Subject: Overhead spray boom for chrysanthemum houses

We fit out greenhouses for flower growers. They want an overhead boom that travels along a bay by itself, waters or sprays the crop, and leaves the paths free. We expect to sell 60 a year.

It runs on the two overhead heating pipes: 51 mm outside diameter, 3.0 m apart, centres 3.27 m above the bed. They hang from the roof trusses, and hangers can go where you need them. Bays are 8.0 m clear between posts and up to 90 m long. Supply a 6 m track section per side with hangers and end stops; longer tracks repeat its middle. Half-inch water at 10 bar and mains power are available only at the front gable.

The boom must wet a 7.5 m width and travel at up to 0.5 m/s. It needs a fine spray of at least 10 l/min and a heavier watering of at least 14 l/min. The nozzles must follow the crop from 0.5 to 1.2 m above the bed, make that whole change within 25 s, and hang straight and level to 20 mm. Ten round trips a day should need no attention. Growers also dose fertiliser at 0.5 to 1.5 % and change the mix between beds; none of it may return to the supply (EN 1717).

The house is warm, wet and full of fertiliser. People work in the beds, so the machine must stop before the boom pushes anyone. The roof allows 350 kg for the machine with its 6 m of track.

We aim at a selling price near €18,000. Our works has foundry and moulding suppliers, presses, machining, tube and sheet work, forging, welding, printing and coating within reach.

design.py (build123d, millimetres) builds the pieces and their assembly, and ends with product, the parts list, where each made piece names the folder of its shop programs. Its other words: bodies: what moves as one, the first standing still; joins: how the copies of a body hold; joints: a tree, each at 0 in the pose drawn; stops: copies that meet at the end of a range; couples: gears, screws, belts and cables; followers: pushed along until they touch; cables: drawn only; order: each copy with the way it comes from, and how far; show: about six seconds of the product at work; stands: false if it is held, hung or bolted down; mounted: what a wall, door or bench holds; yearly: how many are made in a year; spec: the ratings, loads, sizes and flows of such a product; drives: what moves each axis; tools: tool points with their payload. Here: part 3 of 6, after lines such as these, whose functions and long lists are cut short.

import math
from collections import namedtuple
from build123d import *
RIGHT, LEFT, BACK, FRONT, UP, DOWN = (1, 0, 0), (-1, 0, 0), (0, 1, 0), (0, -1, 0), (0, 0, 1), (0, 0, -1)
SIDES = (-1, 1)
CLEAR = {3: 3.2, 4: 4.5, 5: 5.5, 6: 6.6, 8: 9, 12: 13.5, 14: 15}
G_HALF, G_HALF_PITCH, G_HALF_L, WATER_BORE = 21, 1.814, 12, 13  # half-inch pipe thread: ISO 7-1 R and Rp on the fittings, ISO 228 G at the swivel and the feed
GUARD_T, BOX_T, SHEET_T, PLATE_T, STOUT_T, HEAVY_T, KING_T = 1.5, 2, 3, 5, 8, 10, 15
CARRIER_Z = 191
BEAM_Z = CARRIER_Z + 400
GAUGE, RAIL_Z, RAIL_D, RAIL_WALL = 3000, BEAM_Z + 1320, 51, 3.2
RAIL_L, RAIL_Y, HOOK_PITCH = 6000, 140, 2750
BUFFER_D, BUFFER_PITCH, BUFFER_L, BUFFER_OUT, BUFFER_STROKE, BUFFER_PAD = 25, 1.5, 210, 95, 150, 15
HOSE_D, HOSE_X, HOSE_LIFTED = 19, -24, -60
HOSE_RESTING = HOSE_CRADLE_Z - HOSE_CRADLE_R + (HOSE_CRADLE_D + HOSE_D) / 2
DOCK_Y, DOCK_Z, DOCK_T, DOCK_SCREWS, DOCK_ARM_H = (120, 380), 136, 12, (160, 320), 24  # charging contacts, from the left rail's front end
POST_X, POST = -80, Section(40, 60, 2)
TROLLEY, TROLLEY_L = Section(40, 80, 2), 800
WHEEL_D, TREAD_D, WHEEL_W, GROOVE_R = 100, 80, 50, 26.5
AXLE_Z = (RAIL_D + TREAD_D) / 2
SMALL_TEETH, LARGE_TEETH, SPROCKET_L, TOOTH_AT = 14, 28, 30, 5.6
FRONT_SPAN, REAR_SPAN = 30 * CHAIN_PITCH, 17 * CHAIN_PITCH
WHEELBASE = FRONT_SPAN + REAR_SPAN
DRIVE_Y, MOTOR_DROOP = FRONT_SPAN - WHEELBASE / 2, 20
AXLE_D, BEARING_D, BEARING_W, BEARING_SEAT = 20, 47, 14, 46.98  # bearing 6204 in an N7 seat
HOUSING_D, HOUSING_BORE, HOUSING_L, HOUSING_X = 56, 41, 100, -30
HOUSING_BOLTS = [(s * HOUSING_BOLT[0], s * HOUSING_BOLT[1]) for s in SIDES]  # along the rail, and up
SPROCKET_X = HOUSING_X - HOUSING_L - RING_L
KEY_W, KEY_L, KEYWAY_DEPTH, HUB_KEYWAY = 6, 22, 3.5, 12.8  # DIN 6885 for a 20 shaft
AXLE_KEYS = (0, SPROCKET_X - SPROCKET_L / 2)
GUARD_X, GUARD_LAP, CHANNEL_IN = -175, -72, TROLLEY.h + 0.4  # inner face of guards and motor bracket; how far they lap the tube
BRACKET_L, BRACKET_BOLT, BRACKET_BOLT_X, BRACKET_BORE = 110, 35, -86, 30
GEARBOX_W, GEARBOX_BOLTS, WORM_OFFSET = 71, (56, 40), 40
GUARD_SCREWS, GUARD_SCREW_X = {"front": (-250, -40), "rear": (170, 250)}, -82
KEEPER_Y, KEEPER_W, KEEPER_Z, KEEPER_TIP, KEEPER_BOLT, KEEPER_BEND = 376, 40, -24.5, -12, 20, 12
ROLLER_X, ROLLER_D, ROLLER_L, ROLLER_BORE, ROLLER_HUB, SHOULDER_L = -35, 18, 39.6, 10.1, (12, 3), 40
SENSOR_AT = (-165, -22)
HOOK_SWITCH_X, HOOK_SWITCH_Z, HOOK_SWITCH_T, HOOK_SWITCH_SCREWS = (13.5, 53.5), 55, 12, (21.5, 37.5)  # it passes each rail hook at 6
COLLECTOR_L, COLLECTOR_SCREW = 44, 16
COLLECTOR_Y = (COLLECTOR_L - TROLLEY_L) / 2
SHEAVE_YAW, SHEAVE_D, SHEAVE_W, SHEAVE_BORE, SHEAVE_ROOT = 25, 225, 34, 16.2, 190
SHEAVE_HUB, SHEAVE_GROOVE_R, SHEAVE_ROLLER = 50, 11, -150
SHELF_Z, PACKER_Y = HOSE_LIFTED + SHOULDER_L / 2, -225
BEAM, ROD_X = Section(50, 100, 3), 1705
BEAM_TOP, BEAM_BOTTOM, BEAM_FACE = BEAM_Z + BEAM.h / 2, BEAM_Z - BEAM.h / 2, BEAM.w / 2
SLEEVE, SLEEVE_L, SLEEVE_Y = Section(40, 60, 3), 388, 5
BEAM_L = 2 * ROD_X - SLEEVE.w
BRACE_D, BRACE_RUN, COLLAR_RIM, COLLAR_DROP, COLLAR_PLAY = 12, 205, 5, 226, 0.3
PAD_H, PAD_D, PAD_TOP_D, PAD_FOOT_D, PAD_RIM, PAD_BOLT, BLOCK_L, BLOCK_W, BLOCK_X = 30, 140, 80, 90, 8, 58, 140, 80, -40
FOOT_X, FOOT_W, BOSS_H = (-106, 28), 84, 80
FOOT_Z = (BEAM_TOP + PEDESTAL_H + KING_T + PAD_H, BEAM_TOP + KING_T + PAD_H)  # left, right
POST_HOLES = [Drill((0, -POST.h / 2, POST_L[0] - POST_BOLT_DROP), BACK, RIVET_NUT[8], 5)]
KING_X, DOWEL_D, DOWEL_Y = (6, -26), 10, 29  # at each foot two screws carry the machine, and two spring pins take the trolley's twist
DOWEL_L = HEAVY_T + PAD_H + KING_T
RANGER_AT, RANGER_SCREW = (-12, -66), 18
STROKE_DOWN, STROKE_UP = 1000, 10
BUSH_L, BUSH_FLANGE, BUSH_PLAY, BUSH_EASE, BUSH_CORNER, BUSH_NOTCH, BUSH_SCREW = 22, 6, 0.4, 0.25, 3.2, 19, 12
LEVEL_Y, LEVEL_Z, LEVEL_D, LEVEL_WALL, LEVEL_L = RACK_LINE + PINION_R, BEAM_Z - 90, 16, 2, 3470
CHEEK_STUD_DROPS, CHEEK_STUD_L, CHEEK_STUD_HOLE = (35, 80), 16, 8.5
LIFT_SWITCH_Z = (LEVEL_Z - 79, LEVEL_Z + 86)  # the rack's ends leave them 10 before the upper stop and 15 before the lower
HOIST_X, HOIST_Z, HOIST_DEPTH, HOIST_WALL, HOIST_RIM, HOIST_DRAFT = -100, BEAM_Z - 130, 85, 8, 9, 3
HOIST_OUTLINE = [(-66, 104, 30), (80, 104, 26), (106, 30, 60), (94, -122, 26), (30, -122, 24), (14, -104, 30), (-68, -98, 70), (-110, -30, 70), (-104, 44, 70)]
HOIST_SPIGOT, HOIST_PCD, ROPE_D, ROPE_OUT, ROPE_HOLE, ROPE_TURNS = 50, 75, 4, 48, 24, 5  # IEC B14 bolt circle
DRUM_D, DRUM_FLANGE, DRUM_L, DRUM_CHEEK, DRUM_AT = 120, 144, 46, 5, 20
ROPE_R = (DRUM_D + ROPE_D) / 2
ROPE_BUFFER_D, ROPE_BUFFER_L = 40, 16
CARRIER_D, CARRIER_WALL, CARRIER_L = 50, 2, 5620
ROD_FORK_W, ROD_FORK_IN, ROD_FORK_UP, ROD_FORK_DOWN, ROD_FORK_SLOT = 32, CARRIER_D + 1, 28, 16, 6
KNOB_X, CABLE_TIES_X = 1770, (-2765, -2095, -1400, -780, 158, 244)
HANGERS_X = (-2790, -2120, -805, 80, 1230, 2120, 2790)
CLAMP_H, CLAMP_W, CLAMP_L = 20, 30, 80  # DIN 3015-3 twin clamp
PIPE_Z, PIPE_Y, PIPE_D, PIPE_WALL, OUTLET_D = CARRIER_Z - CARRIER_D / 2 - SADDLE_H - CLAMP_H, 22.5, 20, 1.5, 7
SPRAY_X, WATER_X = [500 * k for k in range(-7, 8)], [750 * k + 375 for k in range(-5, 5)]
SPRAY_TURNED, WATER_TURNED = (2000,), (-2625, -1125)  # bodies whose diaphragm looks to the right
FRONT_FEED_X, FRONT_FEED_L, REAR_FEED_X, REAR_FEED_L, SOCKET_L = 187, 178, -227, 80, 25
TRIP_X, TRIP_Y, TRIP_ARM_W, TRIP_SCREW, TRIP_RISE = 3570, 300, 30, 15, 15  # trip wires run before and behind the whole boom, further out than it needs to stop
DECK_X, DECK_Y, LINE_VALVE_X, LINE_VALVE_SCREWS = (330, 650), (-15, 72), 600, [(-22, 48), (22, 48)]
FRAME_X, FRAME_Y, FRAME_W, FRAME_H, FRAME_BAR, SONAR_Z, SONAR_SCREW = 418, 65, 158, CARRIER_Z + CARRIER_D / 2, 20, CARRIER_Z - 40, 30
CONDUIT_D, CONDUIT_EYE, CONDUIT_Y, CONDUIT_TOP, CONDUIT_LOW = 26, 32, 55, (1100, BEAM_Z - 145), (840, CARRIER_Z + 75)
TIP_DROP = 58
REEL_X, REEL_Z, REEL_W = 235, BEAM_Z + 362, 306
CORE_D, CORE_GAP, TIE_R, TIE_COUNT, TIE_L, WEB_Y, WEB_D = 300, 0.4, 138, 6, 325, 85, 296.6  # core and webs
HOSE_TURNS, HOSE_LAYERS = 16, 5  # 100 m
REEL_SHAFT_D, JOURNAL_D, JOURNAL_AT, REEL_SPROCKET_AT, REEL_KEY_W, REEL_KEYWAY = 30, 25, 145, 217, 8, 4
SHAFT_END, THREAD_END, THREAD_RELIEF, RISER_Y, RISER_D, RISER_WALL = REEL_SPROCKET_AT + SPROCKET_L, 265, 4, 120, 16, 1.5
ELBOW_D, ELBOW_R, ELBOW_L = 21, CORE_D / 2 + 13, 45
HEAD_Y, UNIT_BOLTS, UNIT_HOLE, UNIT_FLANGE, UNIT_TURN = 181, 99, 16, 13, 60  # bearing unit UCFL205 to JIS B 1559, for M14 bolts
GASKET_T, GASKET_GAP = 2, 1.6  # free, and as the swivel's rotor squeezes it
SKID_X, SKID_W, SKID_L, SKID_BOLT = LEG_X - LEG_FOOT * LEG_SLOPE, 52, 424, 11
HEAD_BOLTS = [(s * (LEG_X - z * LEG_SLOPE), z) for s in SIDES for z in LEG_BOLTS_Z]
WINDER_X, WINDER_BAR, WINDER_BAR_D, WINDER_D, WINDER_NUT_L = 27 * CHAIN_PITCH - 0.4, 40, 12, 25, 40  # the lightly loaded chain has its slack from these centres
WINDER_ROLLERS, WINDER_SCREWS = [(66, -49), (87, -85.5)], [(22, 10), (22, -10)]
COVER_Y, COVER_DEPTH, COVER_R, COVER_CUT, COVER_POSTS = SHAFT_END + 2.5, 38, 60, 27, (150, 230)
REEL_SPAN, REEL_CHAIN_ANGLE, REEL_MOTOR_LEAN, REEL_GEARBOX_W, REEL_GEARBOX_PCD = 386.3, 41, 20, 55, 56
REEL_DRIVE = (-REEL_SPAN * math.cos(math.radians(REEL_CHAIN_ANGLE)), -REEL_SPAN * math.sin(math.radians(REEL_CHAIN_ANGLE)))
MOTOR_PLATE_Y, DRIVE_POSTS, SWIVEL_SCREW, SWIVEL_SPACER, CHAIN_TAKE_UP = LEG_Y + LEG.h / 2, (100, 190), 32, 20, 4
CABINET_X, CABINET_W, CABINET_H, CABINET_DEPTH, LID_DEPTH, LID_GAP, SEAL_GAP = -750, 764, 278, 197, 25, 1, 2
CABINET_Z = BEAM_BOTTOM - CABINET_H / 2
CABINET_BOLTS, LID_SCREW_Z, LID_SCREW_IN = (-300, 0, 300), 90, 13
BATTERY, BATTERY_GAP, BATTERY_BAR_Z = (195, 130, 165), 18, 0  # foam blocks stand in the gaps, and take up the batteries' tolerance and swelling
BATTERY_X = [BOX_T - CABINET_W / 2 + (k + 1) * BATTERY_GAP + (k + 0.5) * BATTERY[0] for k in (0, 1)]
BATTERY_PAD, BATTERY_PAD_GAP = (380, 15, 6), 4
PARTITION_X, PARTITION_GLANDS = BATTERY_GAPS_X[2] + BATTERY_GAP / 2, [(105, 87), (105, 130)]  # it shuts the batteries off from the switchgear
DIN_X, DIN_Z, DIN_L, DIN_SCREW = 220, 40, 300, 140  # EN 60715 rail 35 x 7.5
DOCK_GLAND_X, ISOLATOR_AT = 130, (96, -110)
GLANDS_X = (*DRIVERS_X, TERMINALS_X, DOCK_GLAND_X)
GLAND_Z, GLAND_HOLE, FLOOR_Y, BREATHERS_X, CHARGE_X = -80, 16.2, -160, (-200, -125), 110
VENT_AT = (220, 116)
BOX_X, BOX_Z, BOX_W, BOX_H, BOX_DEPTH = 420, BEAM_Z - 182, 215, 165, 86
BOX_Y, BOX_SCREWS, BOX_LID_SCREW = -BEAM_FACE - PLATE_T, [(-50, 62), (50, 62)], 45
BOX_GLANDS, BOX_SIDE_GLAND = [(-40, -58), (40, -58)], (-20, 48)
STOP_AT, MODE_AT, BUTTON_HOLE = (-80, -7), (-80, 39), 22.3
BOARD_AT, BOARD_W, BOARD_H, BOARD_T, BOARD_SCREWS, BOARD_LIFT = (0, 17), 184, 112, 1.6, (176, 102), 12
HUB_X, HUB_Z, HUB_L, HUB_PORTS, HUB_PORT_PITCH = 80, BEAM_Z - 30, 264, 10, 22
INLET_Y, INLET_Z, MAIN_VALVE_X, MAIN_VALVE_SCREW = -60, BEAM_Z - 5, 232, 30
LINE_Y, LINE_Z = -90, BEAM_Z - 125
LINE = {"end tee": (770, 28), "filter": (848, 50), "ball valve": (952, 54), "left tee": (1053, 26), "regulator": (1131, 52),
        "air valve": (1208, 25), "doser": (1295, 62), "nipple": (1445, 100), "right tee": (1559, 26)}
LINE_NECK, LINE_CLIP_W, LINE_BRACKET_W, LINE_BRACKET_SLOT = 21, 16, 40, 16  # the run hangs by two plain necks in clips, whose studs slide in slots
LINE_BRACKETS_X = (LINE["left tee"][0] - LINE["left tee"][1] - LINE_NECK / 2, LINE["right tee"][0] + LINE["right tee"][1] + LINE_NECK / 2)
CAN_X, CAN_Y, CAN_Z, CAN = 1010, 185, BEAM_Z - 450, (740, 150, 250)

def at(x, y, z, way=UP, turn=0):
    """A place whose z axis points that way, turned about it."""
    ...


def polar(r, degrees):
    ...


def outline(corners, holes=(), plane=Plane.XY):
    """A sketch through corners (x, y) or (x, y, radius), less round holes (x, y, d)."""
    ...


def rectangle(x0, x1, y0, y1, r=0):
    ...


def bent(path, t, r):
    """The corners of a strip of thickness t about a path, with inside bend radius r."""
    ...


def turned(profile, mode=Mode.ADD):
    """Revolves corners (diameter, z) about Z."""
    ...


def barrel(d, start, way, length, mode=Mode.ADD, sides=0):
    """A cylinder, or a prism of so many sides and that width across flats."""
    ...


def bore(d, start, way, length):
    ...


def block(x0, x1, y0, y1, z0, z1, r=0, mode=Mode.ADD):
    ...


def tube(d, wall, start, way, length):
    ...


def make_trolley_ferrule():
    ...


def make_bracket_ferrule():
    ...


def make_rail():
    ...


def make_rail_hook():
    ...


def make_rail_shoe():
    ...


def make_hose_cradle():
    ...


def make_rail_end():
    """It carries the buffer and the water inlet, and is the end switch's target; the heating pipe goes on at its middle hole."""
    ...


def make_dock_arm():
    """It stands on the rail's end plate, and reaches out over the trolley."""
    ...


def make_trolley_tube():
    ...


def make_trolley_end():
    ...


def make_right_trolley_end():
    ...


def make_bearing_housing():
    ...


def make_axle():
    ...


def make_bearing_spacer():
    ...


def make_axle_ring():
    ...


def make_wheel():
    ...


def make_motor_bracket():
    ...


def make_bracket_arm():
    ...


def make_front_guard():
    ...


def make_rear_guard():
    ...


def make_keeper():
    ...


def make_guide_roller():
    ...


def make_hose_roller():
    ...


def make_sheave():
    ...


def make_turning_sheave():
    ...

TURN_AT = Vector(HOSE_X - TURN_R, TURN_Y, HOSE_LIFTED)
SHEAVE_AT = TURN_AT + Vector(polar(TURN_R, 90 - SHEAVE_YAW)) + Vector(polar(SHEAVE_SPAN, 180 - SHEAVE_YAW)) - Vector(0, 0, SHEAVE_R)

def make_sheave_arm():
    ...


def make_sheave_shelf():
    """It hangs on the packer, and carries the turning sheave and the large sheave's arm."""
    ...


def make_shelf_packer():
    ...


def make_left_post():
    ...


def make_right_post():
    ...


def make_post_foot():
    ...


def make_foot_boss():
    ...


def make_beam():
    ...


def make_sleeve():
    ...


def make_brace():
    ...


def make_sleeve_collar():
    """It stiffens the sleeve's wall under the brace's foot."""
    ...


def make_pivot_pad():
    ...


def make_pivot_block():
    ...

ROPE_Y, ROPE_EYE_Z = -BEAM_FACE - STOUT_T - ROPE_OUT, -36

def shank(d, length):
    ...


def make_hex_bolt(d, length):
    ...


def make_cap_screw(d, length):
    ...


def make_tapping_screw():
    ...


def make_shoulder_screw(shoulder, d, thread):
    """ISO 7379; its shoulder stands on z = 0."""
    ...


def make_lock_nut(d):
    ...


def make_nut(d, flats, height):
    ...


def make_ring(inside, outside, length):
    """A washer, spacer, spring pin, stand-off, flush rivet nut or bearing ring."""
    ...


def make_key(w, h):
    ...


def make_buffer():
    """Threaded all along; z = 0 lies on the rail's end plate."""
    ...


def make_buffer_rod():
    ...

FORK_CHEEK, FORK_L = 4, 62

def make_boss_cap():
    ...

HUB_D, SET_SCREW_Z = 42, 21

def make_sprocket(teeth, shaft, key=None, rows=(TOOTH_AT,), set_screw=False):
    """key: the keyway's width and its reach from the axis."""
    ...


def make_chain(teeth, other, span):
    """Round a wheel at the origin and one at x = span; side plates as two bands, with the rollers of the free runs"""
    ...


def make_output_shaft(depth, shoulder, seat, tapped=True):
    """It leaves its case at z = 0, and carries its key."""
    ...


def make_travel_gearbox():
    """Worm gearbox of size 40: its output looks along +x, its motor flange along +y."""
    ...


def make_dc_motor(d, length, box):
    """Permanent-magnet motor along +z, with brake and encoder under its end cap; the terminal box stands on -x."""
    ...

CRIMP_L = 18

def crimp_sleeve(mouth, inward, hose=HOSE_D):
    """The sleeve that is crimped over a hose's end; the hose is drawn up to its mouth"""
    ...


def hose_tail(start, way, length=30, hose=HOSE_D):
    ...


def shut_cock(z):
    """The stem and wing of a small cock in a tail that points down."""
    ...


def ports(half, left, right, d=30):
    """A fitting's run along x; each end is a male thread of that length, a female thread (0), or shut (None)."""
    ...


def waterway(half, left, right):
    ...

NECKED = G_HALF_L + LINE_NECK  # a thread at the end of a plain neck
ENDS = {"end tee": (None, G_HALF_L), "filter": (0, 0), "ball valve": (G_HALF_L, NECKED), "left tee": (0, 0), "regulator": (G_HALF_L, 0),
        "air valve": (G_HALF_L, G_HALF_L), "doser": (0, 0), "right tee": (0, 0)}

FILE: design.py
def make_bypass_tee():
    half = LINE["left tee"][1]
    with BuildPart() as tee:
        ports(half, *ENDS["left tee"])
        hose_tail((0, 0, -8), DOWN, 42, 16)
        shut_cock(-24)
        waterway(half, *ENDS["left tee"])
        bore(9, (0, 0, 0), DOWN, 50)
    return tee.part


def make_end_tee():
    half = LINE["end tee"][1]
    with BuildPart() as tee:
        ports(half, *ENDS["end tee"])
        for way in (DOWN, BACK):
            hose_tail((0, 0, 0), way, 50)
        shut_cock(-24)
        waterway(half, *ENDS["end tee"])
        for way in (DOWN, BACK):
            bore(WATER_BORE - 1, (0, 0, 0), way, 50)
    return tee.part


def make_filter_head():
    half = LINE["filter"][1]
    with BuildPart() as head:
        ports(half, *ENDS["filter"], 34)
        turned([(0, -44), (74, -44), (74, -22), (66, -22), (66, 22, 10), (0, 22)])
        waterway(half, *ENDS["filter"])
    return head.part


def make_filter_bowl():
    with BuildPart() as bowl:
        turned([(64, -44), (54, -172, 14), (0, -172), (0, -168), (47, -168, 10), (56, -44)])
    return bowl.part


def make_ball_valve():
    half = LINE["ball valve"][1]
    with BuildPart() as valve:
        ports(half, *ENDS["ball valve"])
        for x in (-18, 30):
            barrel(34, (x, 0, 18), DOWN, 60)
            barrel(12, (x, 0, -42), DOWN, 22)
            block(x - 22, x + 22, -7, 7, -82, -64, 5)
        waterway(half, *ENDS["ball valve"])
    return valve.part


def make_regulator():
    half = LINE["regulator"][1]
    with BuildPart() as regulator:
        ports(half, *ENDS["regulator"])
        turned([(0, -70), (54, -70, 18), (54, -20), (42, -14), (42, 22), (36, 52), (20, 58), (20, 66), (42, 70), (42, 82, 4), (0, 82)])
        waterway(half, *ENDS["regulator"])
    return regulator.part


def make_air_valve():
    half = LINE["air valve"][1]
    with BuildPart() as valve:
        ports(half, *ENDS["air valve"])
        turned([(0, 0), (22, 0), (22, 34), (30, 38), (30, 56), (20, 60), (20, 84), (12, 88), (12, 100), (0, 100)])
        waterway(half, *ENDS["air valve"])
    return valve.part


DOSER_NECK = 48


def make_doser():
    half = LINE["doser"][1]
    with BuildPart() as doser:
        turned([(0, -42), (106, -42, 18), (114, 56), (122, 56), (122, 88), (114, 88), (110, 204, 38), (26, 204), (26, 214, 4), (0, 214)])
        with PolarLocations(55, 12), Locations((0, 0, 128)):
            Box(8, 6, 80)
        bore(DOSER_NECK, (0, 0, -42), UP, 12)
        ports(half, *ENDS["doser"], 36)
        waterway(half, *ENDS["doser"])
    return doser.part


def make_doser_stem():
    with BuildPart() as stem:
        turned([(0, -32), (DOSER_NECK, -32), (DOSER_NECK, -42), (66, -42), (42, -70), (42, -92), (50, -92), (50, -104), (46, -104), (46, -196), (30, -206), (14, -206), (14, -222), (0, -222)])
    return stem.part


def make_nipple():
    half = LINE["nipple"][1]
    with BuildPart() as nipple:
        tube(G_HALF, 3, (-half, 0, 0), RIGHT, 2 * half)
    return nipple.part


RETURN_REACH = 52


def make_return_bend():
    with BuildPart() as bend:
        extrude(outline(rectangle(0, 56, -15, RETURN_REACH + 13, 12)), 14, both=True)
        barrel(30, (0, 0, 0), RIGHT, 14, sides=6)
        barrel(G_HALF, (0, 0, 0), LEFT, NECKED)
        barrel(WATER_BORE + 3, (10, RETURN_REACH, 0), LEFT, 35)
        crimp_sleeve((-25, RETURN_REACH, 0), RIGHT)
        bore(WATER_BORE, (46, 0, 0), LEFT, 46 + NECKED)
        bore(WATER_BORE - 1, (40, 0, 0), BACK, RETURN_REACH)
        bore(WATER_BORE, (46, RETURN_REACH, 0), LEFT, 71)
    return bend.part


LINE_STUD = BEAM_BOTTOM - LINE_Z + 12


def make_line_clip():
    """A two-screw pipe clip on its stud."""
    with BuildPart() as clip:
        barrel(G_HALF + 8, (-LINE_CLIP_W / 2, 0, 0), RIGHT, LINE_CLIP_W)
        block(-LINE_CLIP_W / 2, LINE_CLIP_W / 2, -27, 27, -3, 3, 3)
        for s in SIDES:
            barrel(9, (0, s * 21, -7), UP, 14)
        barrel(13, (0, 0, 0), UP, 24, sides=6)
        barrel(8, (0, 0, 0), UP, LINE_STUD)
        bore(G_HALF, (-LINE_CLIP_W / 2, 0, 0), RIGHT, LINE_CLIP_W)
    return clip.part


MAIN_VALVE_HALF, STRAINER_HALF, BACKFLOW_HALF, UNION_L = 28, 21, 35, 30


def make_backflow_valve():
    """Two check valves, and between them a chamber that drains through the spout if the supply's pressure fails."""
    with BuildPart() as valve:
        ports(BACKFLOW_HALF, G_HALF_L, 0)
        turned([(0, 22), (34, 22, 8), (34, -24), (22, -28), (22, -44), (0, -44)])
        waterway(BACKFLOW_HALF, G_HALF_L, 0)
    return valve.part


def make_main_valve():
    wall = -BEAM_FACE - INLET_Y
    with BuildPart() as valve:
        ports(MAIN_VALVE_HALF, 0, 0)
        barrel(42, (0, wall, 0), FRONT, wall + 22)
        extrude(outline(rectangle(-18, 18, -20, 20, 6), plane=Plane.XZ.offset(22)), 42)
        extrude(outline(rectangle(-14, 14, -MAIN_VALVE_SCREW - 9, MAIN_VALVE_SCREW + 9, 6), [(0, s * MAIN_VALVE_SCREW, CLEAR[6]) for s in SIDES], Plane.XZ.offset(-wall)), 4)
        waterway(MAIN_VALVE_HALF, 0, 0)
    return valve.part


def make_strainer():
    with BuildPart() as strainer:
        ports(STRAINER_HALF, None, G_HALF_L)
        hose_tail((-STRAINER_HALF, 0, 0), LEFT)
        turned([(0, 28), (38, 28, 8), (38, -36), (48, -36), (48, -52), (42, -52), (34, -112), (16, -120), (16, -140), (34, -144), (34, -156), (0, -156)])
        bore(WATER_BORE, (-STRAINER_HALF - 30, 0, 0), RIGHT, 2 * STRAINER_HALF + 30 + G_HALF_L)
    return strainer.part


FEED_THREAD = HEAVY_T + 18  # it passes the rail's end plate, and takes the greenhouse's supply line outside


def make_hose_union(length, thread=G_HALF_L):
    with BuildPart() as union:
        barrel(G_HALF, (0, 0, 0), DOWN, thread)
        barrel(30, (0, 0, 0), UP, length - CRIMP_L, sides=6)
        crimp_sleeve((0, 0, length), DOWN)
        bore(WATER_BORE, (0, 0, length), DOWN, length + thread)
    return union.part


COVER_FACE = COVER_Y + GUARD_T
SWIVEL_Y, SWIVEL_PORT, SWIVEL_TAIL = COVER_FACE + LID_GAP + SWIVEL_SPACER, 34, 52


def make_swivel_rotor():
    """Its origin lies on the shaft's end; its hexagon stands between cover and body, where a spanner reaches it."""
    with BuildPart() as rotor:
        barrel(27, (0, 0, -G_HALF_L), UP, G_HALF_L + 4, sides=6)
        turned([(0, 4), (24, 4), (24, 14), (34, 14), (34, 24), (20, 24), (20, 30), (0, 30)])
        bore(G_HALF, (0, 0, GASKET_GAP), DOWN, G_HALF_L + GASKET_GAP)
        bore(WATER_BORE, (0, 0, 0), UP, 30)
    return rotor.part


def make_swivel_body():
    end = THREAD_END - SWIVEL_Y
    with BuildPart() as body:
        extrude(outline(rectangle(-SWIVEL_SCREW - 8, SWIVEL_SCREW + 8, -22, 22, 12), [(s * SWIVEL_SCREW, 0, CLEAR[4]) for s in SIDES]), 3)
        turned([(0, 0), (46, 0), (46, 48, 6), (0, 48)])
        hose_tail(Vector(0, 0, SWIVEL_PORT) + SWIVEL_WAY * 18, SWIVEL_WAY, SWIVEL_TAIL - 18)
        turned([(0, 0), (24.1, 0), (24.1, end + 13.9), (34.2, end + 13.9), (34.2, end + 24.1), (20.1, end + 24.1), (20.1, SWIVEL_PORT + 7), (0, SWIVEL_PORT + 7)], Mode.SUBTRACT)
        bore(WATER_BORE, (0, 0, SWIVEL_PORT), SWIVEL_WAY, SWIVEL_TAIL)
    return body.part


SWIVEL_WAY = Vector(*polar(1, 90 + REEL_CHAIN_ANGLE))
COIL_R = CORE_D / 2 + (HOSE_LAYERS - 0.5) * HOSE_D


def make_hose_coil():
    """The hose on the full reel, with room for the elbow on which it begins; only its outer layer is drawn turn by turn"""
    half = HOSE_TURNS * HOSE_D / 2
    with BuildPart() as coil:
        with BuildSketch(Plane.XZ):
            Polygon(*rectangle(CORE_D / 2, COIL_R + 3, -half, half), align=None)
            with Locations((COIL_R, 0)), GridLocations(0, HOSE_D, 1, HOSE_TURNS):
                Circle(HOSE_D / 2 - 0.1)
        revolve(axis=Axis.Z)
        block(-ELBOW_L, 14, -ELBOW_R - 13, 20 - CORE_D / 2, RISER_Y - 13, half, mode=Mode.SUBTRACT)
        bore(WATER_BORE, (-ELBOW_L, -ELBOW_R, RISER_Y), LEFT, CRIMP_L)
    return coil.part


def make_reel_elbow():
    """Its press socket looks down, over the riser; the hose leaves toward -x."""
    socket = ELBOW_R - CORE_D / 2 + 0.5
    with BuildPart() as elbow:
        barrel(ELBOW_D, (0, 0, 10), DOWN, 10 + socket + 18)
        barrel(WATER_BORE + 3, (0, 0, 0), LEFT, ELBOW_L)
        crimp_sleeve((-ELBOW_L, 0, 0), RIGHT)
        bore(RISER_D, (0, 0, -socket), DOWN, 18)
        bore(WATER_BORE, (0, 0, 7), DOWN, 7 + socket)
        bore(WATER_BORE - 1, (0, 0, 0), LEFT, ELBOW_L)
    return elbow.part


def make_can():
    w, d, h = CAN
    with BuildPart() as can:
        with Locations((0, 0, (h - 25) / 2)):
            Box(w, d, h - 25)
        fillet(can.edges(), 22)
        with Locations((0, 0, (h - 25) / 2)):
            Box(w - 16, d - 16, h - 41, mode=Mode.SUBTRACT)
        barrel(52, (55, 0, h - 26), UP, 26)
        extrude(outline(rectangle(-90, 18, h - 45, h, 12), plane=Plane.XZ), 12, both=True)
        extrude(outline(rectangle(-72, 0, h - 25, h - 11, 5), plane=Plane.XZ), 12, both=True, mode=Mode.SUBTRACT)
        bore(9, (55, 0, h), DOWN, 40)
    return can.part


def make_clamp_half():
    with BuildPart() as half:
        extrude(outline([(-CLAMP_L / 2, 0.3), (CLAMP_L / 2, 0.3), (CLAMP_L / 2, CLAMP_H, 4), (-CLAMP_L / 2, CLAMP_H, 4)], [(s * PIPE_Y, 0, PIPE_D) for s in SIDES], Plane.YZ), CLAMP_W / 2, both=True)
        bore(CLEAR[8], (0, 0, 0), UP, CLAMP_H)
    return half.part


def make_pipe_tie():
    with BuildPart() as tie:
        extrude(outline(rectangle(-PIPE_Y - 14, PIPE_Y + 14, -22, 3.5, 2), [(s * PIPE_Y, 0, PIPE_D) for s in SIDES], Plane.YZ), 20, both=True)
    return tie.part


def make_nozzle_body(reach):
    """Anti-drip body whose strap closes round the pipe; the diaphragm stands out on -x."""
    with BuildPart() as body:
        barrel(PIPE_D + 12, (-12, 0, 0), RIGHT, 24)
        block(-7, 7, -4, 4, 0, 24, 2)
        turned([(0, -10), (24, -10), (24, -TIP_DROP + 8), (17, -TIP_DROP + 8), (17, -TIP_DROP - 4), (0, -TIP_DROP - 4)])
        barrel(15, (0, 0, -36), LEFT, reach)
        barrel(23, (-reach, 0, -36), RIGHT, 15, sides=8)
        bore(PIPE_D, (-12, 0, 0), RIGHT, 24)
        bore(OUTLET_D, (0, 0, 0), DOWN, TIP_DROP + 4)
    return body.part


def make_nozzle_cap():
    """With its flat-fan tip."""
    with BuildPart() as cap:
        turned([(17, 0), (26, 0), (26, -18, 4), (13, -20), (11, -27), (2, -27), (2, -22), (OUTLET_D, -20), (OUTLET_D, -6), (17, -6)])
        block(-7, 7, -0.8, 0.8, -28, -24.5, mode=Mode.SUBTRACT)
    return cap.part


def sockets(length):
    """A press fitting's two sockets for the spray pipes."""
    for s in SIDES:
        bore(PIPE_D, (s * length / 2, 0, 0), (-s, 0, 0), SOCKET_L)
    bore(PIPE_D - 2 * PIPE_WALL, (-length / 2, 0, 0), RIGHT, length)


FRONT_TAIL, REAR_TAIL = (0, -34, 42), (-66, -76, -58)


def make_front_feed():
    with BuildPart() as feed:
        barrel(41, (-FRONT_FEED_L / 2, 0, 0), RIGHT, FRONT_FEED_L)
        chamfer(feed.edges().filter_by(GeomType.CIRCLE), 3)
        barrel(22, (0, 0, 0), FRONT, 45)
        barrel(WATER_BORE + 3, (*FRONT_TAIL[:2], 0), UP, FRONT_TAIL[2])
        crimp_sleeve(FRONT_TAIL, DOWN, 16)
        sockets(FRONT_FEED_L)
        bore(WATER_BORE, (0, 0, 0), FRONT, 41)
        bore(WATER_BORE - 1, (*FRONT_TAIL[:2], 0), UP, FRONT_TAIL[2])
    return feed.part


def make_rear_feed():
    x, y, z = REAR_TAIL
    with BuildPart() as feed:
        barrel(27, (-REAR_FEED_L / 2, 0, 0), RIGHT, REAR_FEED_L)
        barrel(25, (0, 0, 0), DOWN, -z)
        block(-16, 16, y - 14, 14, z - 14, z + 14, 8)
        barrel(26, (-36, y, z), RIGHT, 84, sides=6)
        barrel(WATER_BORE + 3, (x, y, z), RIGHT, 40)
        crimp_sleeve(REAR_TAIL, RIGHT)
        barrel(14, (32, y, z), DOWN, 32)
        sockets(REAR_FEED_L)
        bore(WATER_BORE, (0, 0, 0), DOWN, -z)
        bore(WATER_BORE - 1, (0, 6, z), FRONT, 12 - y)
        bore(WATER_BORE, (x, y, z), RIGHT, -x)
    return feed.part


def make_flush_valve():
    with BuildPart() as valve:
        turned([(PIPE_D, -SOCKET_L), (28, -SOCKET_L), (28, 0), (32, 4), (32, 34), (20, 38), (20, 48), (0, 48), (0, 0), (PIPE_D, 0)])
        barrel(9, (0, 0, 19), RIGHT, 26)
        block(24, 32, -5, 5, 0, 38, 2)
    return valve.part


VALVE_PORT_Z, VALVE_IN, VALVE_OUTS = 24, (55, CONDUIT_Y - 35), [(-55, -5), (-55, 25)]

def make_line_valve():
    """Three-way ball valve under its motor."""
    with BuildPart() as valve:
        extrude(outline(rectangle(-32, 32, -18, 58, 6)), 8)
        extrude(outline(rectangle(-36, 36, -20, 40, 12), plane=Plane.XY.offset(8)), 32)
        with Locations((0, 10, 40)):
            Cylinder(30, 54, align=(Align.CENTER, Align.CENTER, Align.MIN))
        fillet(valve.edges().sort_by(Axis.Z)[-1], 12)
        for x, y in (VALVE_IN, *VALVE_OUTS):
            barrel(WATER_BORE + 3, (0, y, VALVE_PORT_Z), (x, 0, 0), abs(x))
            crimp_sleeve((x, y, VALVE_PORT_Z), (-x, 0, 0))
        for x, y in (VALVE_IN, *VALVE_OUTS):
            bore(WATER_BORE - 1, (x, y, VALVE_PORT_Z), (-x, 0, 0), abs(x))
        bore(WATER_BORE - 2, (0, -8, VALVE_PORT_Z), BACK, 38)
        for x, y in LINE_VALVE_SCREWS:
            bore(6, (x, y, 0), UP, 8)
    return valve.part


def make_carrier_plug():
    inside = CARRIER_D - 2 * CARRIER_WALL + 0.08
    with BuildPart() as plug:
        turned([(8, -14), (inside - 2, -14), (inside, -12), (inside, 0), (CARRIER_D, 0), (CARRIER_D, 5, 2), (8, 5)])
    return plug.part


def make_feeler():
    with BuildPart() as feeler:
        turned([*shank(8, 16), (14, 0), (14, 16), (5, 22), (5, 210), (0, 210)])
        block(4, 26, -5, 5, 100, 165, 3)
        barrel(6, (0, 0, 130), RIGHT, 10)
    return feeler.part


def make_marker_ball():
    with BuildPart() as marker:
        turned([*shank(8, 16), (14, 0), (14, 32, 3), (0, 32)])
        barrel(8, (0, 0, 25), LEFT, 30)
        with Locations((-39, 0, 25)):
            Sphere(26)
    return marker.part


# ---------------------------------------------------------------- bought: electrics

def make_proximity_switch(d, ahead, behind):
    """A threaded barrel with one of its nuts, which lies on z = 0."""
    with BuildPart() as switch:
        barrel(d, (0, 0, -behind), UP, ahead + behind)
        barrel(d + 6, (0, 0, 0), UP, 4, sides=6)
    return switch.part


def make_hook_switch():
    """It lies on z = 0, and looks along +x."""
    with BuildPart() as switch:
        extrude(outline(rectangle(*HOOK_SWITCH_X, -13, 13, 2), [(x, 0, CLEAR[4]) for x in HOOK_SWITCH_SCREWS]), HOOK_SWITCH_T)
    return switch.part


def make_trip_switch():
    """The wire is shackled to its plunger, on +x."""
    with BuildPart() as switch:
        block(-45, 25, -21, 21, 0, 2 * TRIP_RISE, 4)
        barrel(14, (25, 0, TRIP_RISE), RIGHT, 20)
        barrel(14, (-10, 0, 2 * TRIP_RISE), UP, 8)
        for s in SIDES:
            bore(5, (0, s * TRIP_SCREW, 0), UP, 10)
    return switch.part


DOCK_POLE = 13  # each pole's distance from the middle


def make_dock_contacts():
    """Two copper strips in the underside of a plate, whose rear end is a ramp."""
    (y0, y1), ramp = DOCK_Y, 30
    with BuildPart() as plate:
        extrude(outline([(y0, 0), (y1 - ramp, 0), (y1, DOCK_T - 4), (y1, DOCK_T), (y0, DOCK_T)], plane=Plane.YZ), DOCK_POLE + 9, both=True)
        for y in DOCK_SCREWS:
            bore(CLEAR[5], (0, y, 0), UP, DOCK_T)
            bore(10, (0, y, 0), UP, DOCK_T / 2)
    return plate.part


def make_collector():
    """Its two shoes are sprung 5 higher when free; they are drawn as they run under the dock's strips"""
    top = DOCK_Z - AXLE_Z - TROLLEY.h / 2
    with BuildPart() as collector:
        extrude(outline(rectangle(-DOCK_POLE - 7, DOCK_POLE + 7, -COLLECTOR_L / 2, COLLECTOR_L / 2, 3), [(0, s * COLLECTOR_SCREW, CLEAR[4]) for s in SIDES]), SHEET_T)
        for s in SIDES:
            block(s * DOCK_POLE - 7, s * DOCK_POLE + 7, -COLLECTOR_L / 2, COLLECTOR_L / 2, 0, top - 10, 3)
            extrude(outline(rectangle(-15, 15, top - 16, top, 6), plane=Plane.YZ.offset(s * DOCK_POLE)), 4, both=True)
    return collector.part


def make_ranger():
    with BuildPart() as ranger:
        block(-30, 30, -20, 20, 0, 78, 5)
        for z in (24, 54):
            bore(22, (0, -20, z), BACK, 2)
        for s in SIDES:
            bore(5, (s * RANGER_SCREW, 0, 0), UP, 10)
    return ranger.part


def make_sonar():
    with BuildPart() as sonar:
        block(-45, 45, 0, 50, -120, 12, 5)
        barrel(36, (0, 25, -120), DOWN, 10)
        for s in SIDES:
            bore(6, (s * SONAR_SCREW, 0, 0), BACK, 12)
    return sonar.part


def make_lamp_base():
    with BuildPart() as base:
        turned([*shank(8, 12), (24, 0), (24, 5), (14, 5), (14, 20), (52, 24), (52, 32), (0, 32)])
    return base.part


def make_lamp_lens():
    with BuildPart() as lens:
        turned([(60, 26), (60, 70, 18), (0, 70), (0, 67), (50, 67, 14), (50, 32), (52, 32), (52, 26)])
    return lens.part


def make_antenna():
    with BuildPart() as antenna:
        turned([*shank(8, 12), (112, 0), (108, 10), (60, 24, 40), (0, 24)])
    return antenna.part


def make_sensor_hub():
    with BuildPart() as hub:
        block(-HUB_L / 2, HUB_L / 2, -15, 15, 0, 20, 5)
        with Locations((0, 0, 27)), GridLocations(HUB_PORT_PITCH, 0, HUB_PORTS + 1, 1):
            Cylinder(7, 14)
        for s in SIDES:
            bore(CLEAR[6], (s * (HUB_L / 2 - 8), 0, 0), UP, 20)
    return hub.part


BATTERY_POLES = [(s * 72, BATTERY[2] + 12, 85) for s in SIDES]


def make_battery():
    length, depth, height = BATTERY
    with BuildPart() as battery:
        extrude(outline(rectangle(0, height, 0, depth, 4), plane=Plane.YZ), length / 2, both=True)
        for pole in BATTERY_POLES:
            barrel(16, pole, FRONT, 14)
    return battery.part


def make_din_rail():
    with BuildPart() as rail:
        hat = [(-17.5, 7), (-13, 7), (-13, 0.5), (13, 0.5), (13, 7), (17.5, 7)]
        extrude(outline(bent(hat, 1, 0.8), plane=Plane.YZ), DIN_L / 2, both=True)
        for s in SIDES:
            bore(6.3, (s * DIN_SCREW, 0, 0), UP, 1)
    return rail.part


MODULE_HALF = 45


def make_din_module(width, height):
    """It snaps over the rail, whose top is z = 0."""
    half = [(0, 0), (17.6, 0), (17.6, -1.05), (17, -1.05), (17.8, -4), (21, -4), (21, 0), (MODULE_HALF, 0), (MODULE_HALF, 42), (23, 42), (23, height), (0, height)]
    with BuildPart() as module:
        extrude(outline([*half[1:-1], *[(-y, z) for y, z in half[-2:0:-1]]], plane=Plane.YZ), width / 2, both=True)
    return module.part


def make_gland():
    with BuildPart() as gland:
        turned([(0, -8), (16, -8), (16, 3.5), (15.2, 3.5), (15.2, 5.5), (21.2, 5.5), (21.2, 20), (15.2, 25), (0, 25)])
        barrel(19, (0, 0, 0), UP, 3.5, sides=6)
        bore(10, (0, 0, -8), UP, 33)
    return gland.part


def make_panel_part(thread, behind, head, height):
    """A breather, socket, button or switch on its threaded neck."""
    with BuildPart() as part:
        turned([(0, -behind), (thread - 3, -behind), (thread - 3, -12), (thread, -12), (thread, 0), (thread + 6, 0), (thread + 6, 6), (0.7 * head, 6),
                (0.7 * head, height - 9), (head, height - 9), (head, height, 4), (0, height)])
    return part.part


def make_lid_seal(w, h, partitions=()):
    with BuildPart() as seal:
        block(-w / 2, w / 2, -h / 2, h / 2, 0, SEAL_GAP + 1)
        block(5 - w / 2, w / 2 - 5, 5 - h / 2, h / 2 - 5, 0, SEAL_GAP + 1, mode=Mode.SUBTRACT)
        for x in partitions:
            block(x - 2.5, x + 2.5, -h / 2, h / 2, 0, SEAL_GAP + 1)
    return seal.part


def make_battery_pad():
    length, width, thick = BATTERY_PAD
    with BuildPart() as pad:
        block(-length / 2, length / 2, -thick, 0, -width, 0)
    return pad.part


def make_battery_spacer():
    with BuildPart() as spacer:
        block(-BATTERY_GAP / 2 - 1, BATTERY_GAP / 2 + 1, 0, 80, 0, 80)
    return spacer.part


# ---------------------------------------------------------------- places

def across(x, y, z):
    """A place for a plate that stands square to the beam."""
    return Pos(x, y, z) * Plane.YZ.location


def spot(place, x=0, y=0, z=0):
    return tuple((place * Pos(x, y, z)).position)


RAILS = [Pos(s * GAUGE / 2, 0, RAIL_Z) for s in SIDES]
RAIL_FROM, RAIL_TO = RAIL_Y - RAIL_L / 2, RAIL_Y + RAIL_L / 2
TROLLEY_END = TROLLEY_L / 2 + STOUT_T
HOOKS_Y = [RAIL_Y + k * HOOK_PITCH for k in (-1, 0, 1)]
BUFFERS = [rail * at(POST_X, y, AXLE_Z, way) for rail in RAILS for y, way in ((RAIL_FROM, BACK), (RAIL_TO, FRONT))]
DOCK = RAILS[0] * Pos(POST_X, RAIL_FROM, DOCK_Z)
COLLECTOR = RAILS[0] * Pos(POST_X, COLLECTOR_Y, AXLE_Z + TROLLEY.h / 2)
AXLES = [rail * at(0, s * WHEELBASE / 2, AXLE_Z, RIGHT) for rail in RAILS for s in SIDES]
BEARINGS = [axle * Pos(0, 0, z) for axle in AXLES for z in (HOUSING_X - BEARING_W, HOUSING_X - HOUSING_L)]
BRACKETS = [rail * at(GUARD_X - SHEET_T, DRIVE_Y, AXLE_Z, RIGHT) for rail in RAILS]
GEARBOXES = [rail * Pos(GUARD_X - SHEET_T, DRIVE_Y, AXLE_Z) * Rot(-MOTOR_DROOP, 0, 0) for rail in RAILS]
TRAVEL_MOTORS = [gearbox * at(-GEARBOX_W / 2, 70, -WORM_OFFSET, BACK, -90) for gearbox in GEARBOXES]
DRIVE_SHOULDER = SPROCKET_X - SPROCKET_L - GUARD_X + SHEET_T
KEEPERS = [rail * Pos(0, s * KEEPER_Y, 0) for rail in RAILS for s in SIDES]
SHEAVE = RAILS[1] * Pos(SHEAVE_AT) * Rot(0, 0, -SHEAVE_YAW) * Rot(90, 0, 0)
TURNING_SHEAVE = RAILS[1] * Pos(TURN_AT)
END_SWITCHES = [RAILS[0] * at(SENSOR_AT[0], s * TROLLEY_END, SENSOR_AT[1], (0, s, 0)) for s in SIDES]
HOOK_SWITCHES = [rail * at(0, TROLLEY_END + HOOK_SWITCH_T, HOOK_SWITCH_Z, FRONT) for rail in RAILS]
FEED = RAILS[1] * at(HOSE_X, RAIL_FROM, HOSE_RESTING, BACK)
FEET = [Pos(s * GAUGE / 2, 0, z) for s, z in zip(SIDES, FOOT_Z)]
RANGER = Pos(GAUGE / 2 + RANGER_AT[0], RANGER_AT[1], BEAM_TOP + KING_T)
RODS_X = [s * ROD_X for s in SIDES]
BUSHES = [place for x in RODS_X for place in (Pos(x, 0, BEAM_TOP), Pos(x, 0, BEAM_TOP - SLEEVE_L) * Rot(0, 180, 0))]
LIFT_SWITCHES = [at(-ROD_X, SLEEVE_Y + SLEEVE.h / 2, z, BACK) for z in LIFT_SWITCH_Z]
PINION_GUARDS = [Pos(x, SLEEVE_Y + SLEEVE.h / 2, LEVEL_Z) for x in RODS_X]
HOIST = at(HOIST_X, -BEAM_FACE - STOUT_T, HOIST_Z, FRONT)
ROPE_X = HOIST_X + ROPE_R
FORK = across(ROPE_X, ROPE_Y, CARRIER_Z + ROPE_EYE_Z)
# The lift's upper stop is on the rope, so that a hoist that runs against it does not load the carrier
ROPE_BUFFER = Pos(ROPE_X, ROPE_Y, HOIST_Z + HOIST_OUTLINE[3][1] + (ROPE_OUT - ROPE_BUFFER_D / 2) * math.tan(math.radians(HOIST_DRAFT)) - STROKE_UP)
CLAMPS_X = (*HANGERS_X, -TRIP_X, TRIP_X)
TRIP_SWITCHES, TRIP_EYES = [[Pos(x, s * TRIP_Y, PIPE_Z + CLAMP_H + PLATE_T) for s in SIDES] for x in (-TRIP_X, TRIP_X)]
REEL = Pos(REEL_X, 0, REEL_Z)
UNITS = [REEL * at(0, s * HEAD_Y, 0, (0, -s, 0), s * UNIT_TURN) for s in SIDES]
REEL_HUBS = [REEL * at(0, s * REEL_SPROCKET_AT, 0, (0, s, 0)) for s in SIDES]
WINDER = REEL * at(WINDER_X, 0, 0, FRONT)
REEL_GEARBOX = REEL * at(REEL_DRIVE[0], MOTOR_PLATE_Y, REEL_DRIVE[1], FRONT, REEL_MOTOR_LEAN)
REEL_MOTOR = REEL_GEARBOX * at(-22, 45, REEL_GEARBOX_W / 2, BACK)
REEL_OUTPUT = REEL * at(REEL_DRIVE[0], MOTOR_PLATE_Y, REEL_DRIVE[1], BACK)
REEL_PINION = REEL_OUTPUT * Pos(0, 0, REEL_SPROCKET_AT - MOTOR_PLATE_Y)
SWIVEL = REEL * at(0, SWIVEL_Y, 0, BACK, -REEL_CHAIN_ANGLE)
ELBOW = REEL * Pos(0, RISER_Y, ELBOW_R)
ROLLER_PINS = [*[keeper * Pos(ROLLER_X, 0, KEEPER_Z) for keeper in KEEPERS], *[WINDER * at(x, z, WINDER_NUT_L / 2, DOWN) for x, z in WINDER_ROLLERS],
               SHEAVE * at(SHEAVE_ROLLER, 0, SHOULDER_L / 2, DOWN)]
SHEAVE_PINS = [sheave * at(0, 0, SHOULDER_L / 2, DOWN) for sheave in (SHEAVE, TURNING_SHEAVE)]
CABINET = at(CABINET_X, BEAM_FACE, CABINET_Z, FRONT)
CABINET_LID = CABINET * at(0, 0, CABINET_DEPTH + SEAL_GAP + BOX_T, DOWN)
BATTERIES = [CABINET * Pos(x, BOX_T - CABINET_H / 2, BOX_T) for x in BATTERY_X]
FLOOR_PARTS = [CABINET * at(x, -CABINET_H / 2, -FLOOR_Y, FRONT) for x in (*BREATHERS_X, CHARGE_X)]
VENT, ISOLATOR = [CABINET * at(x, y, 0, DOWN) for x, y in (VENT_AT, ISOLATOR_AT)]
BOX = at(BOX_X, BOX_Y, BOX_Z, FRONT)
BOX_LID = BOX * at(0, 0, BOX_DEPTH + SEAL_GAP + BOX_T, DOWN)
BUTTONS = [BOX * Pos(x, y, BOX_DEPTH + SEAL_GAP + BOX_T) for x, y in (STOP_AT, MODE_AT)]
BOARD = BOX * Pos(*BOARD_AT, BOARD_LIFT)
GLANDS = [*[CABINET * at(x, GLAND_Z, 0, DOWN) for x in GLANDS_X], *[BOX * at(x, y, 0, DOWN) for x, y in BOX_GLANDS], BOX * at(BOX_W / 2, *BOX_SIDE_GLAND, RIGHT),
          *[CABINET * at(PARTITION_X, y, depth, LEFT) for y, depth in PARTITION_GLANDS]]
HUB = at(HUB_X, BEAM_FACE, HUB_Z, BACK)
MAIN_VALVE = Pos(MAIN_VALVE_X, INLET_Y, INLET_Z)
STRAINER = MAIN_VALVE * Pos(-MAIN_VALVE_HALF - STRAINER_HALF, 0, 0)
BACKFLOW_VALVE = MAIN_VALVE * Pos(MAIN_VALVE_HALF + BACKFLOW_HALF, 0, 0)
FITTING = {name: Pos(x, LINE_Y, LINE_Z) for name, (x, _) in LINE.items()}
RETURN_BEND = Pos(LINE_BRACKETS_X[1] + LINE_NECK / 2, LINE_Y, LINE_Z)
DECK = Pos(LINE_VALVE_X, 0, CARRIER_Z + CARRIER_D / 2)
SONAR = Pos(FRAME_X, FRAME_Y + PLATE_T, SONAR_Z)
FRONT_FEED, REAR_FEED = Pos(FRONT_FEED_X, -PIPE_Y, PIPE_Z), Pos(REAR_FEED_X, PIPE_Y, PIPE_Z)
SPRAY_NOZZLES = [at(x, -PIPE_Y, PIPE_Z, UP, 180 * (x in SPRAY_TURNED)) for x in SPRAY_X]
WATER_NOZZLES = [at(x, PIPE_Y, PIPE_Z, UP, 180 * (x in WATER_TURNED)) for x in WATER_X]


def module_place(x):
    return CABINET * Pos(x, DIN_Z, BOX_T + 7.5)


def behind(place, depth):
    """The place of a nut, on the far side of so much work."""
    return place * at(0, 0, -depth, DOWN)


def set_screw_place(hub, tip, length):
    return hub * at(-tip - length, 0, SET_SCREW_Z, LEFT)


def copies(piece, places):
    return [place * piece for place in places]


if __name__ == "__main__":
    tapping, end_washer, end_screw, nut8 = make_tapping_screw(), make_ring(9, 28, 3), make_hex_bolt(8, 16), make_lock_nut(8)
    washer8, plain_nut8 = make_ring(8.4, 16, 1.6), make_nut(8, 13, 6.8)
    shaft_ends = [*[place for axle in AXLES for place in (axle * Pos(0, 0, WHEEL_W / 2), axle * at(0, 0, SPROCKET_X - SPROCKET_L, DOWN))],
                  *[bracket * Pos(0, 0, DRIVE_SHOULDER + SPROCKET_L) for bracket in BRACKETS], HOIST * at(0, 0, DRUM_AT, DOWN)]
    bracket_bolts = [rail * Pos(BRACKET_BOLT_X, DRIVE_Y + s * BRACKET_BOLT, AXLE_Z + CHANNEL_IN / 2 + SHEET_T) for rail in RAILS for s in SIDES]
    keeper_bolts = [keeper * at(POST_X - TROLLEY.w / 2, 0, AXLE_Z + s * KEEPER_BOLT, LEFT) for keeper in KEEPERS for s in SIDES]
    housing_bolts = [axle * at(-z, y, POST_X - TROLLEY.w / 2, DOWN) for axle in AXLES for y, z in HOUSING_BOLTS]
    skid_bolts = [Pos(REEL_X + s * SKID_X, k * SKID_BOLT, BEAM_TOP + HEAVY_T) for s in SIDES for k in SIDES]
    cabinet_bolts = [Pos(CABINET_X + x, 0, BEAM_TOP) for x in CABINET_BOLTS]
    hanger_bolts = [Pos(x, 0, CARRIER_Z + CARRIER_D / 2) for x in HANGERS_X]
    rod_faces = [at(x, s * (ROD_FORK_IN / 2 + PLATE_T), CARRIER_Z, (0, s, 0)) for s in SIDES for x in RODS_X]
    cheek_studs = [at(s * (ROD_X + SLEEVE.w / 2), SLEEVE_Y, BEAM_TOP - drop, (s, 0, 0)) for s in SIDES for drop in CHEEK_STUD_DROPS]
    post_bolt = FEET[0] * Pos(POST_X, 0, HEAVY_T) * at(*POST_HOLES[0].at, FRONT)
    knobs = [Pos(s * KNOB_X, 0, CARRIER_Z + CARRIER_D / 2) for s in SIDES]
    leg_bolts = [REEL * at(x, s * MOTOR_PLATE_Y, z, (0, s, 0)) for s in SIDES for x, z in HEAD_BOLTS]
    fork_bolt = FORK * Pos(0, 0, PLATE_T / 2 + FORK_CHEEK)
    king_screws = [foot * Pos(x, 0, HEAVY_T) for foot in FEET for x in KING_X]
    bush_screws = [bush * at(0, SLEEVE_Y - SLEEVE.h / 2, -BUSH_SCREW, FRONT) for bush in BUSHES]
    lid_nuts = [box * at(s * w / 2, k * y, depth - LID_SCREW_IN, (s, 0, 0)) for box, w, y, depth in ((CABINET, CABINET_W, LID_SCREW_Z, CABINET_DEPTH), (BOX, BOX_W, BOX_LID_SCREW, BOX_DEPTH))
                for s in SIDES for k in SIDES]
    swivel_posts = [SWIVEL * Pos(s * SWIVEL_SCREW, 0, 0) for s in SIDES]
    unit_bolts = [unit * at(s * UNIT_BOLTS / 2, 0, -PLATE_T, DOWN) for unit in UNITS for s in SIDES]
    small_key, reel_key = (KEY_W, HUB_KEYWAY), (REEL_KEY_W, JOURNAL_D / 2 + 3.3)
    assembly = Compound(children=[
        *copies(make_rail(), [rail * Pos(0, RAIL_Y, 0) for rail in RAILS]),  # Rail
        *copies(make_rail_hook(), [rail * Pos(0, y, 0) for rail in RAILS for y in HOOKS_Y]),  # Rail hook
        *copies(make_rail_shoe(), [rail * at(0, y + HEAVY_T / 2, 0, FRONT) for rail in RAILS for y in HOOKS_Y]),  # Rail shoe
        *copies(make_hose_cradle(), [RAILS[1] * Pos(0, y, 0) for y in HOOKS_Y]),  # Hose cradle
        *copies(make_rail_end(), [rail * at(0, y, 0, FRONT) for rail in RAILS for y in (RAIL_FROM, RAIL_TO + HEAVY_T)]),  # Rail end
        *copies(make_buffer(), BUFFERS),  # Buffer
        *copies(make_buffer_rod(), BUFFERS),  # Buffer rod
        *copies(make_nut(BUFFER_D, 32, 8), [behind(buffer, HEAVY_T) for buffer in BUFFERS]),  # Buffer nut
        RAILS[0] * across(POST_X - HEAVY_T / 2, RAIL_FROM, 0) * make_dock_arm(),  # Dock arm-1
        DOCK * make_dock_contacts(),  # Dock contacts-1
        *copies(make_cap_screw(5, 16), [DOCK * at(0, y, DOCK_T / 2, DOWN) for y in DOCK_SCREWS]),  # Dock screw
        FEED * make_hose_union(UNION_L, FEED_THREAD),  # Feed union-1

        *copies(make_trolley_tube(), [rail * Pos(POST_X, 0, AXLE_Z) for rail in RAILS]),  # Trolley tube
        *copies(make_trolley_end(), [RAILS[0] * at(0, y, 0, FRONT) for y in (-TROLLEY_L / 2, TROLLEY_END)]),  # Trolley end
        *copies(make_right_trolley_end(), [RAILS[1] * at(0, y, 0, FRONT) for y in (-TROLLEY_L / 2, TROLLEY_END)]),  # Right trolley end
        *copies(make_bearing_housing(), [axle * Pos(0, 0, HOUSING_X - HOUSING_L) for axle in AXLES]),  # Bearing housing
        *copies(make_ring(8.4, 24, 2), housing_bolts),  # Housing washer
        *copies(make_hex_bolt(8, 55), [bolt * Pos(0, 0, 2) for bolt in housing_bolts]),  # Housing bolt
        *copies(make_ring(29.2, BEARING_D, BEARING_W), BEARINGS),  # Bearing outer ring
        *copies(make_ring(AXLE_D, 28.6, BEARING_W), BEARINGS),  # Bearing inner ring
        *copies(make_bearing_spacer(), [axle * Pos(0, 0, HOUSING_X - HOUSING_L + BEARING_W) for axle in AXLES]),  # Bearing spacer
        *copies(make_axle(), AXLES),  # Axle
        *copies(make_axle_ring(), [axle * Pos(0, 0, SPROCKET_X) for axle in AXLES]),  # Axle ring
        *copies(make_key(KEY_W, 6), [axle * Pos(AXLE_D / 2 - KEYWAY_DEPTH, 0, z) for axle in AXLES for z in AXLE_KEYS]),  # Axle key
        *copies(make_wheel(), AXLES),  # Wheel
        *copies(make_sprocket(SMALL_TEETH, AXLE_D, small_key), [axle * (Pos(0, 0, SPROCKET_X - SPROCKET_L) if k % 2 else at(0, 0, SPROCKET_X, DOWN)) for k, axle in enumerate(AXLES)]),  # Wheel sprocket
        *copies(end_washer, shaft_ends),  # End washer
        *copies(end_screw, [place * Pos(0, 0, 3) for place in shaft_ends]),  # End screw
        *copies(make_motor_bracket(), BRACKETS),  # Motor bracket
        *copies(make_bracket_arm(), [rail * Pos(0, DRIVE_Y, AXLE_Z + z) for rail in RAILS for z in (CHANNEL_IN / 2, -CHANNEL_IN / 2 - SHEET_T)]),  # Bracket arm
        *copies(make_travel_gearbox(), GEARBOXES),  # Travel gearbox
        *copies(make_dc_motor(80, 215, 90), TRAVEL_MOTORS),  # Travel motor
        *copies(make_output_shaft(60, DRIVE_SHOULDER, SPROCKET_L - 1), BRACKETS),  # Travel output
        *copies(make_cap_screw(6, 80), [gearbox * at(-GEARBOX_W, i * GEARBOX_BOLTS[0] / 2, k * GEARBOX_BOLTS[1] / 2, LEFT) for gearbox in GEARBOXES for i in SIDES for k in SIDES]),  # Gearbox screw
        *copies(make_sprocket(SMALL_TEETH, AXLE_D, small_key, (TOOTH_AT, SPROCKET_L - TOOTH_AT)), [bracket * Pos(0, 0, DRIVE_SHOULDER) for bracket in BRACKETS]),  # Drive sprocket
        *copies(make_bracket_ferrule(), [bolt * Pos(0, 0, (TROLLEY.h - CHANNEL_IN) / 2 - SHEET_T) for bolt in bracket_bolts]),  # Bracket ferrule
        *copies(make_hex_bolt(8, 100), bracket_bolts),  # Bracket bolt
        *copies(nut8, [behind(bolt, CHANNEL_IN + 2 * SHEET_T) for bolt in bracket_bolts]),  # Bracket nut
        *copies(make_chain(SMALL_TEETH, SMALL_TEETH, FRONT_SPAN), [rail * at(SPROCKET_X - TOOTH_AT, -WHEELBASE / 2, AXLE_Z, RIGHT, 90) for rail in RAILS]),  # Front chain
        *copies(make_chain(SMALL_TEETH, SMALL_TEETH, REAR_SPAN), [rail * at(SPROCKET_X - SPROCKET_L + TOOTH_AT, DRIVE_Y, AXLE_Z, RIGHT, 90) for rail in RAILS]),  # Rear chain
        *copies(make_front_guard(), [rail * at(GUARD_X - GUARD_T, 0, AXLE_Z, RIGHT) for rail in RAILS]),  # Front guard
        *copies(make_rear_guard(), [rail * at(GUARD_X - GUARD_T, 0, AXLE_Z, RIGHT) for rail in RAILS]),  # Rear guard
        *copies(tapping, [rail * Pos(GUARD_SCREW_X, y, AXLE_Z + CHANNEL_IN / 2 + GUARD_T) for rail in RAILS for ys in GUARD_SCREWS.values() for y in ys]),  # Guard screw
        *copies(make_keeper(), KEEPERS),  # Keeper
        *copies(make_trolley_ferrule(), keeper_bolts + housing_bolts),  # Trolley ferrule
        *copies(make_hex_bolt(8, 60), keeper_bolts),  # Keeper bolt
        *copies(nut8, [behind(bolt, TROLLEY.w + STOUT_T) for bolt in keeper_bolts]),  # Keeper nut
        *copies(make_guide_roller(), [pin * Pos(0, 0, (SHOULDER_L - ROLLER_L) / 2) for pin in ROLLER_PINS[:4]]),  # Guide roller
        *copies(make_hose_roller(), [pin * Pos(0, 0, SHOULDER_L / 2) for pin in ROLLER_PINS[4:]]),  # Hose roller
        *copies(make_shoulder_screw(10, 8, 13), ROLLER_PINS),  # Roller pin
        *copies(plain_nut8, [behind(pin, PLATE_T) for pin in ROLLER_PINS[4:6]]),  # Roller nut
        *copies(make_nut(8, 13, 4), [behind(pin, STOUT_T) for pin in (*ROLLER_PINS[:4], ROLLER_PINS[6])]),  # Roller jam nut
        RAILS[1] * Pos(POST_X, PACKER_Y, SHELF_Z + HEAVY_T) * make_shelf_packer(),  # Shelf packer-1
        RAILS[1] * Pos(0, 0, SHELF_Z) * make_sheave_shelf(),  # Sheave shelf-1
        SHEAVE * Pos(0, 0, SHOULDER_L / 2) * make_sheave_arm(),  # Sheave arm-1
        SHEAVE * make_sheave(),  # Sheave-1
        TURNING_SHEAVE * make_turning_sheave(),  # Turning sheave-1
        *copies(make_shoulder_screw(16, 12, 18), SHEAVE_PINS),  # Sheave pin
        *copies(make_nut(12, 18, 6), [behind(pin, t) for pin, t in zip(SHEAVE_PINS, (STOUT_T, HEAVY_T))]),  # Sheave nut
        *copies(make_proximity_switch(18, 18, 40), END_SWITCHES),  # End switch
        *copies(make_nut(18, 24, 4), [behind(switch, STOUT_T) for switch in END_SWITCHES]),  # End switch nut
        *copies(make_hook_switch(), HOOK_SWITCHES),  # Hook switch
        *copies(make_cap_screw(4, 20), [switch * at(x, 0, 0, DOWN) for switch in HOOK_SWITCHES for x in HOOK_SWITCH_SCREWS]),  # Hook switch screw
        COLLECTOR * make_collector(),  # Collector-1
        *copies(tapping, [COLLECTOR * Pos(0, s * COLLECTOR_SCREW, SHEET_T) for s in SIDES]),  # Collector screw
        FEET[0] * Pos(POST_X, 0, HEAVY_T) * make_left_post(),  # Left post-1
        post_bolt * end_washer,  # Post washer-1
        post_bolt * Pos(0, 0, 3) * end_screw,  # Post bolt-1
        FEET[1] * Pos(POST_X, 0, HEAVY_T) * make_right_post(),  # Right post-1
        *copies(make_post_foot(), FEET),  # Post foot
        FEET[0] * Pos(POST_X + (POST.w + TROLLEY.h) / 2, 0, HEAVY_T) * make_foot_boss(),  # Foot boss-1
        FEET[0] * Pos(POST_X + (POST.w + TROLLEY.h) / 2, 0, HEAVY_T + BOSS_H) * make_boss_cap(),  # Boss cap-1
        *copies(make_ring(13, 19.5, 2), king_screws),  # King washer
        *copies(make_cap_screw(12, 55), [place * Pos(0, 0, 2) for place in king_screws]),  # King screw
        *copies(make_ring(6, DOWEL_D, DOWEL_L), [foot * Pos(0, s * DOWEL_Y, HEAVY_T - DOWEL_L) for foot in FEET for s in SIDES]),  # Foot pin
        FEET[0] * Pos(0, 0, -PAD_H) * make_pivot_pad(),  # Pivot pad-1
        *copies(make_hex_bolt(8, 20), [FEET[0] * Pos(s * PAD_BOLT, 0, PAD_RIM - PAD_H) for s in SIDES]),  # Pad bolt
        FEET[1] * Pos(0, 0, -PAD_H) * make_pivot_block(),  # Pivot block-1

        Pos(0, 0, BEAM_Z) * make_beam(),  # Beam-1
        *copies(make_sleeve(), [Pos(x, SLEEVE_Y, BEAM_TOP) for x in RODS_X]),  # Sleeve
        *copies(make_brace(), [at(s * (BEAM_L - BRACE_RUN) / 2, 0, BEAM_BOTTOM - BRACE_RUN / 2, UP, 180 * (s > 0)) * Rot(0, 45, 0) for s in SIDES]),  # Brace

        *copies(make_sleeve_collar(), [Pos(s * (ROD_X + COLLAR_PLAY), SLEEVE_Y, BEAM_BOTTOM - COLLAR_DROP) for s in SIDES]),  # Sleeve collar
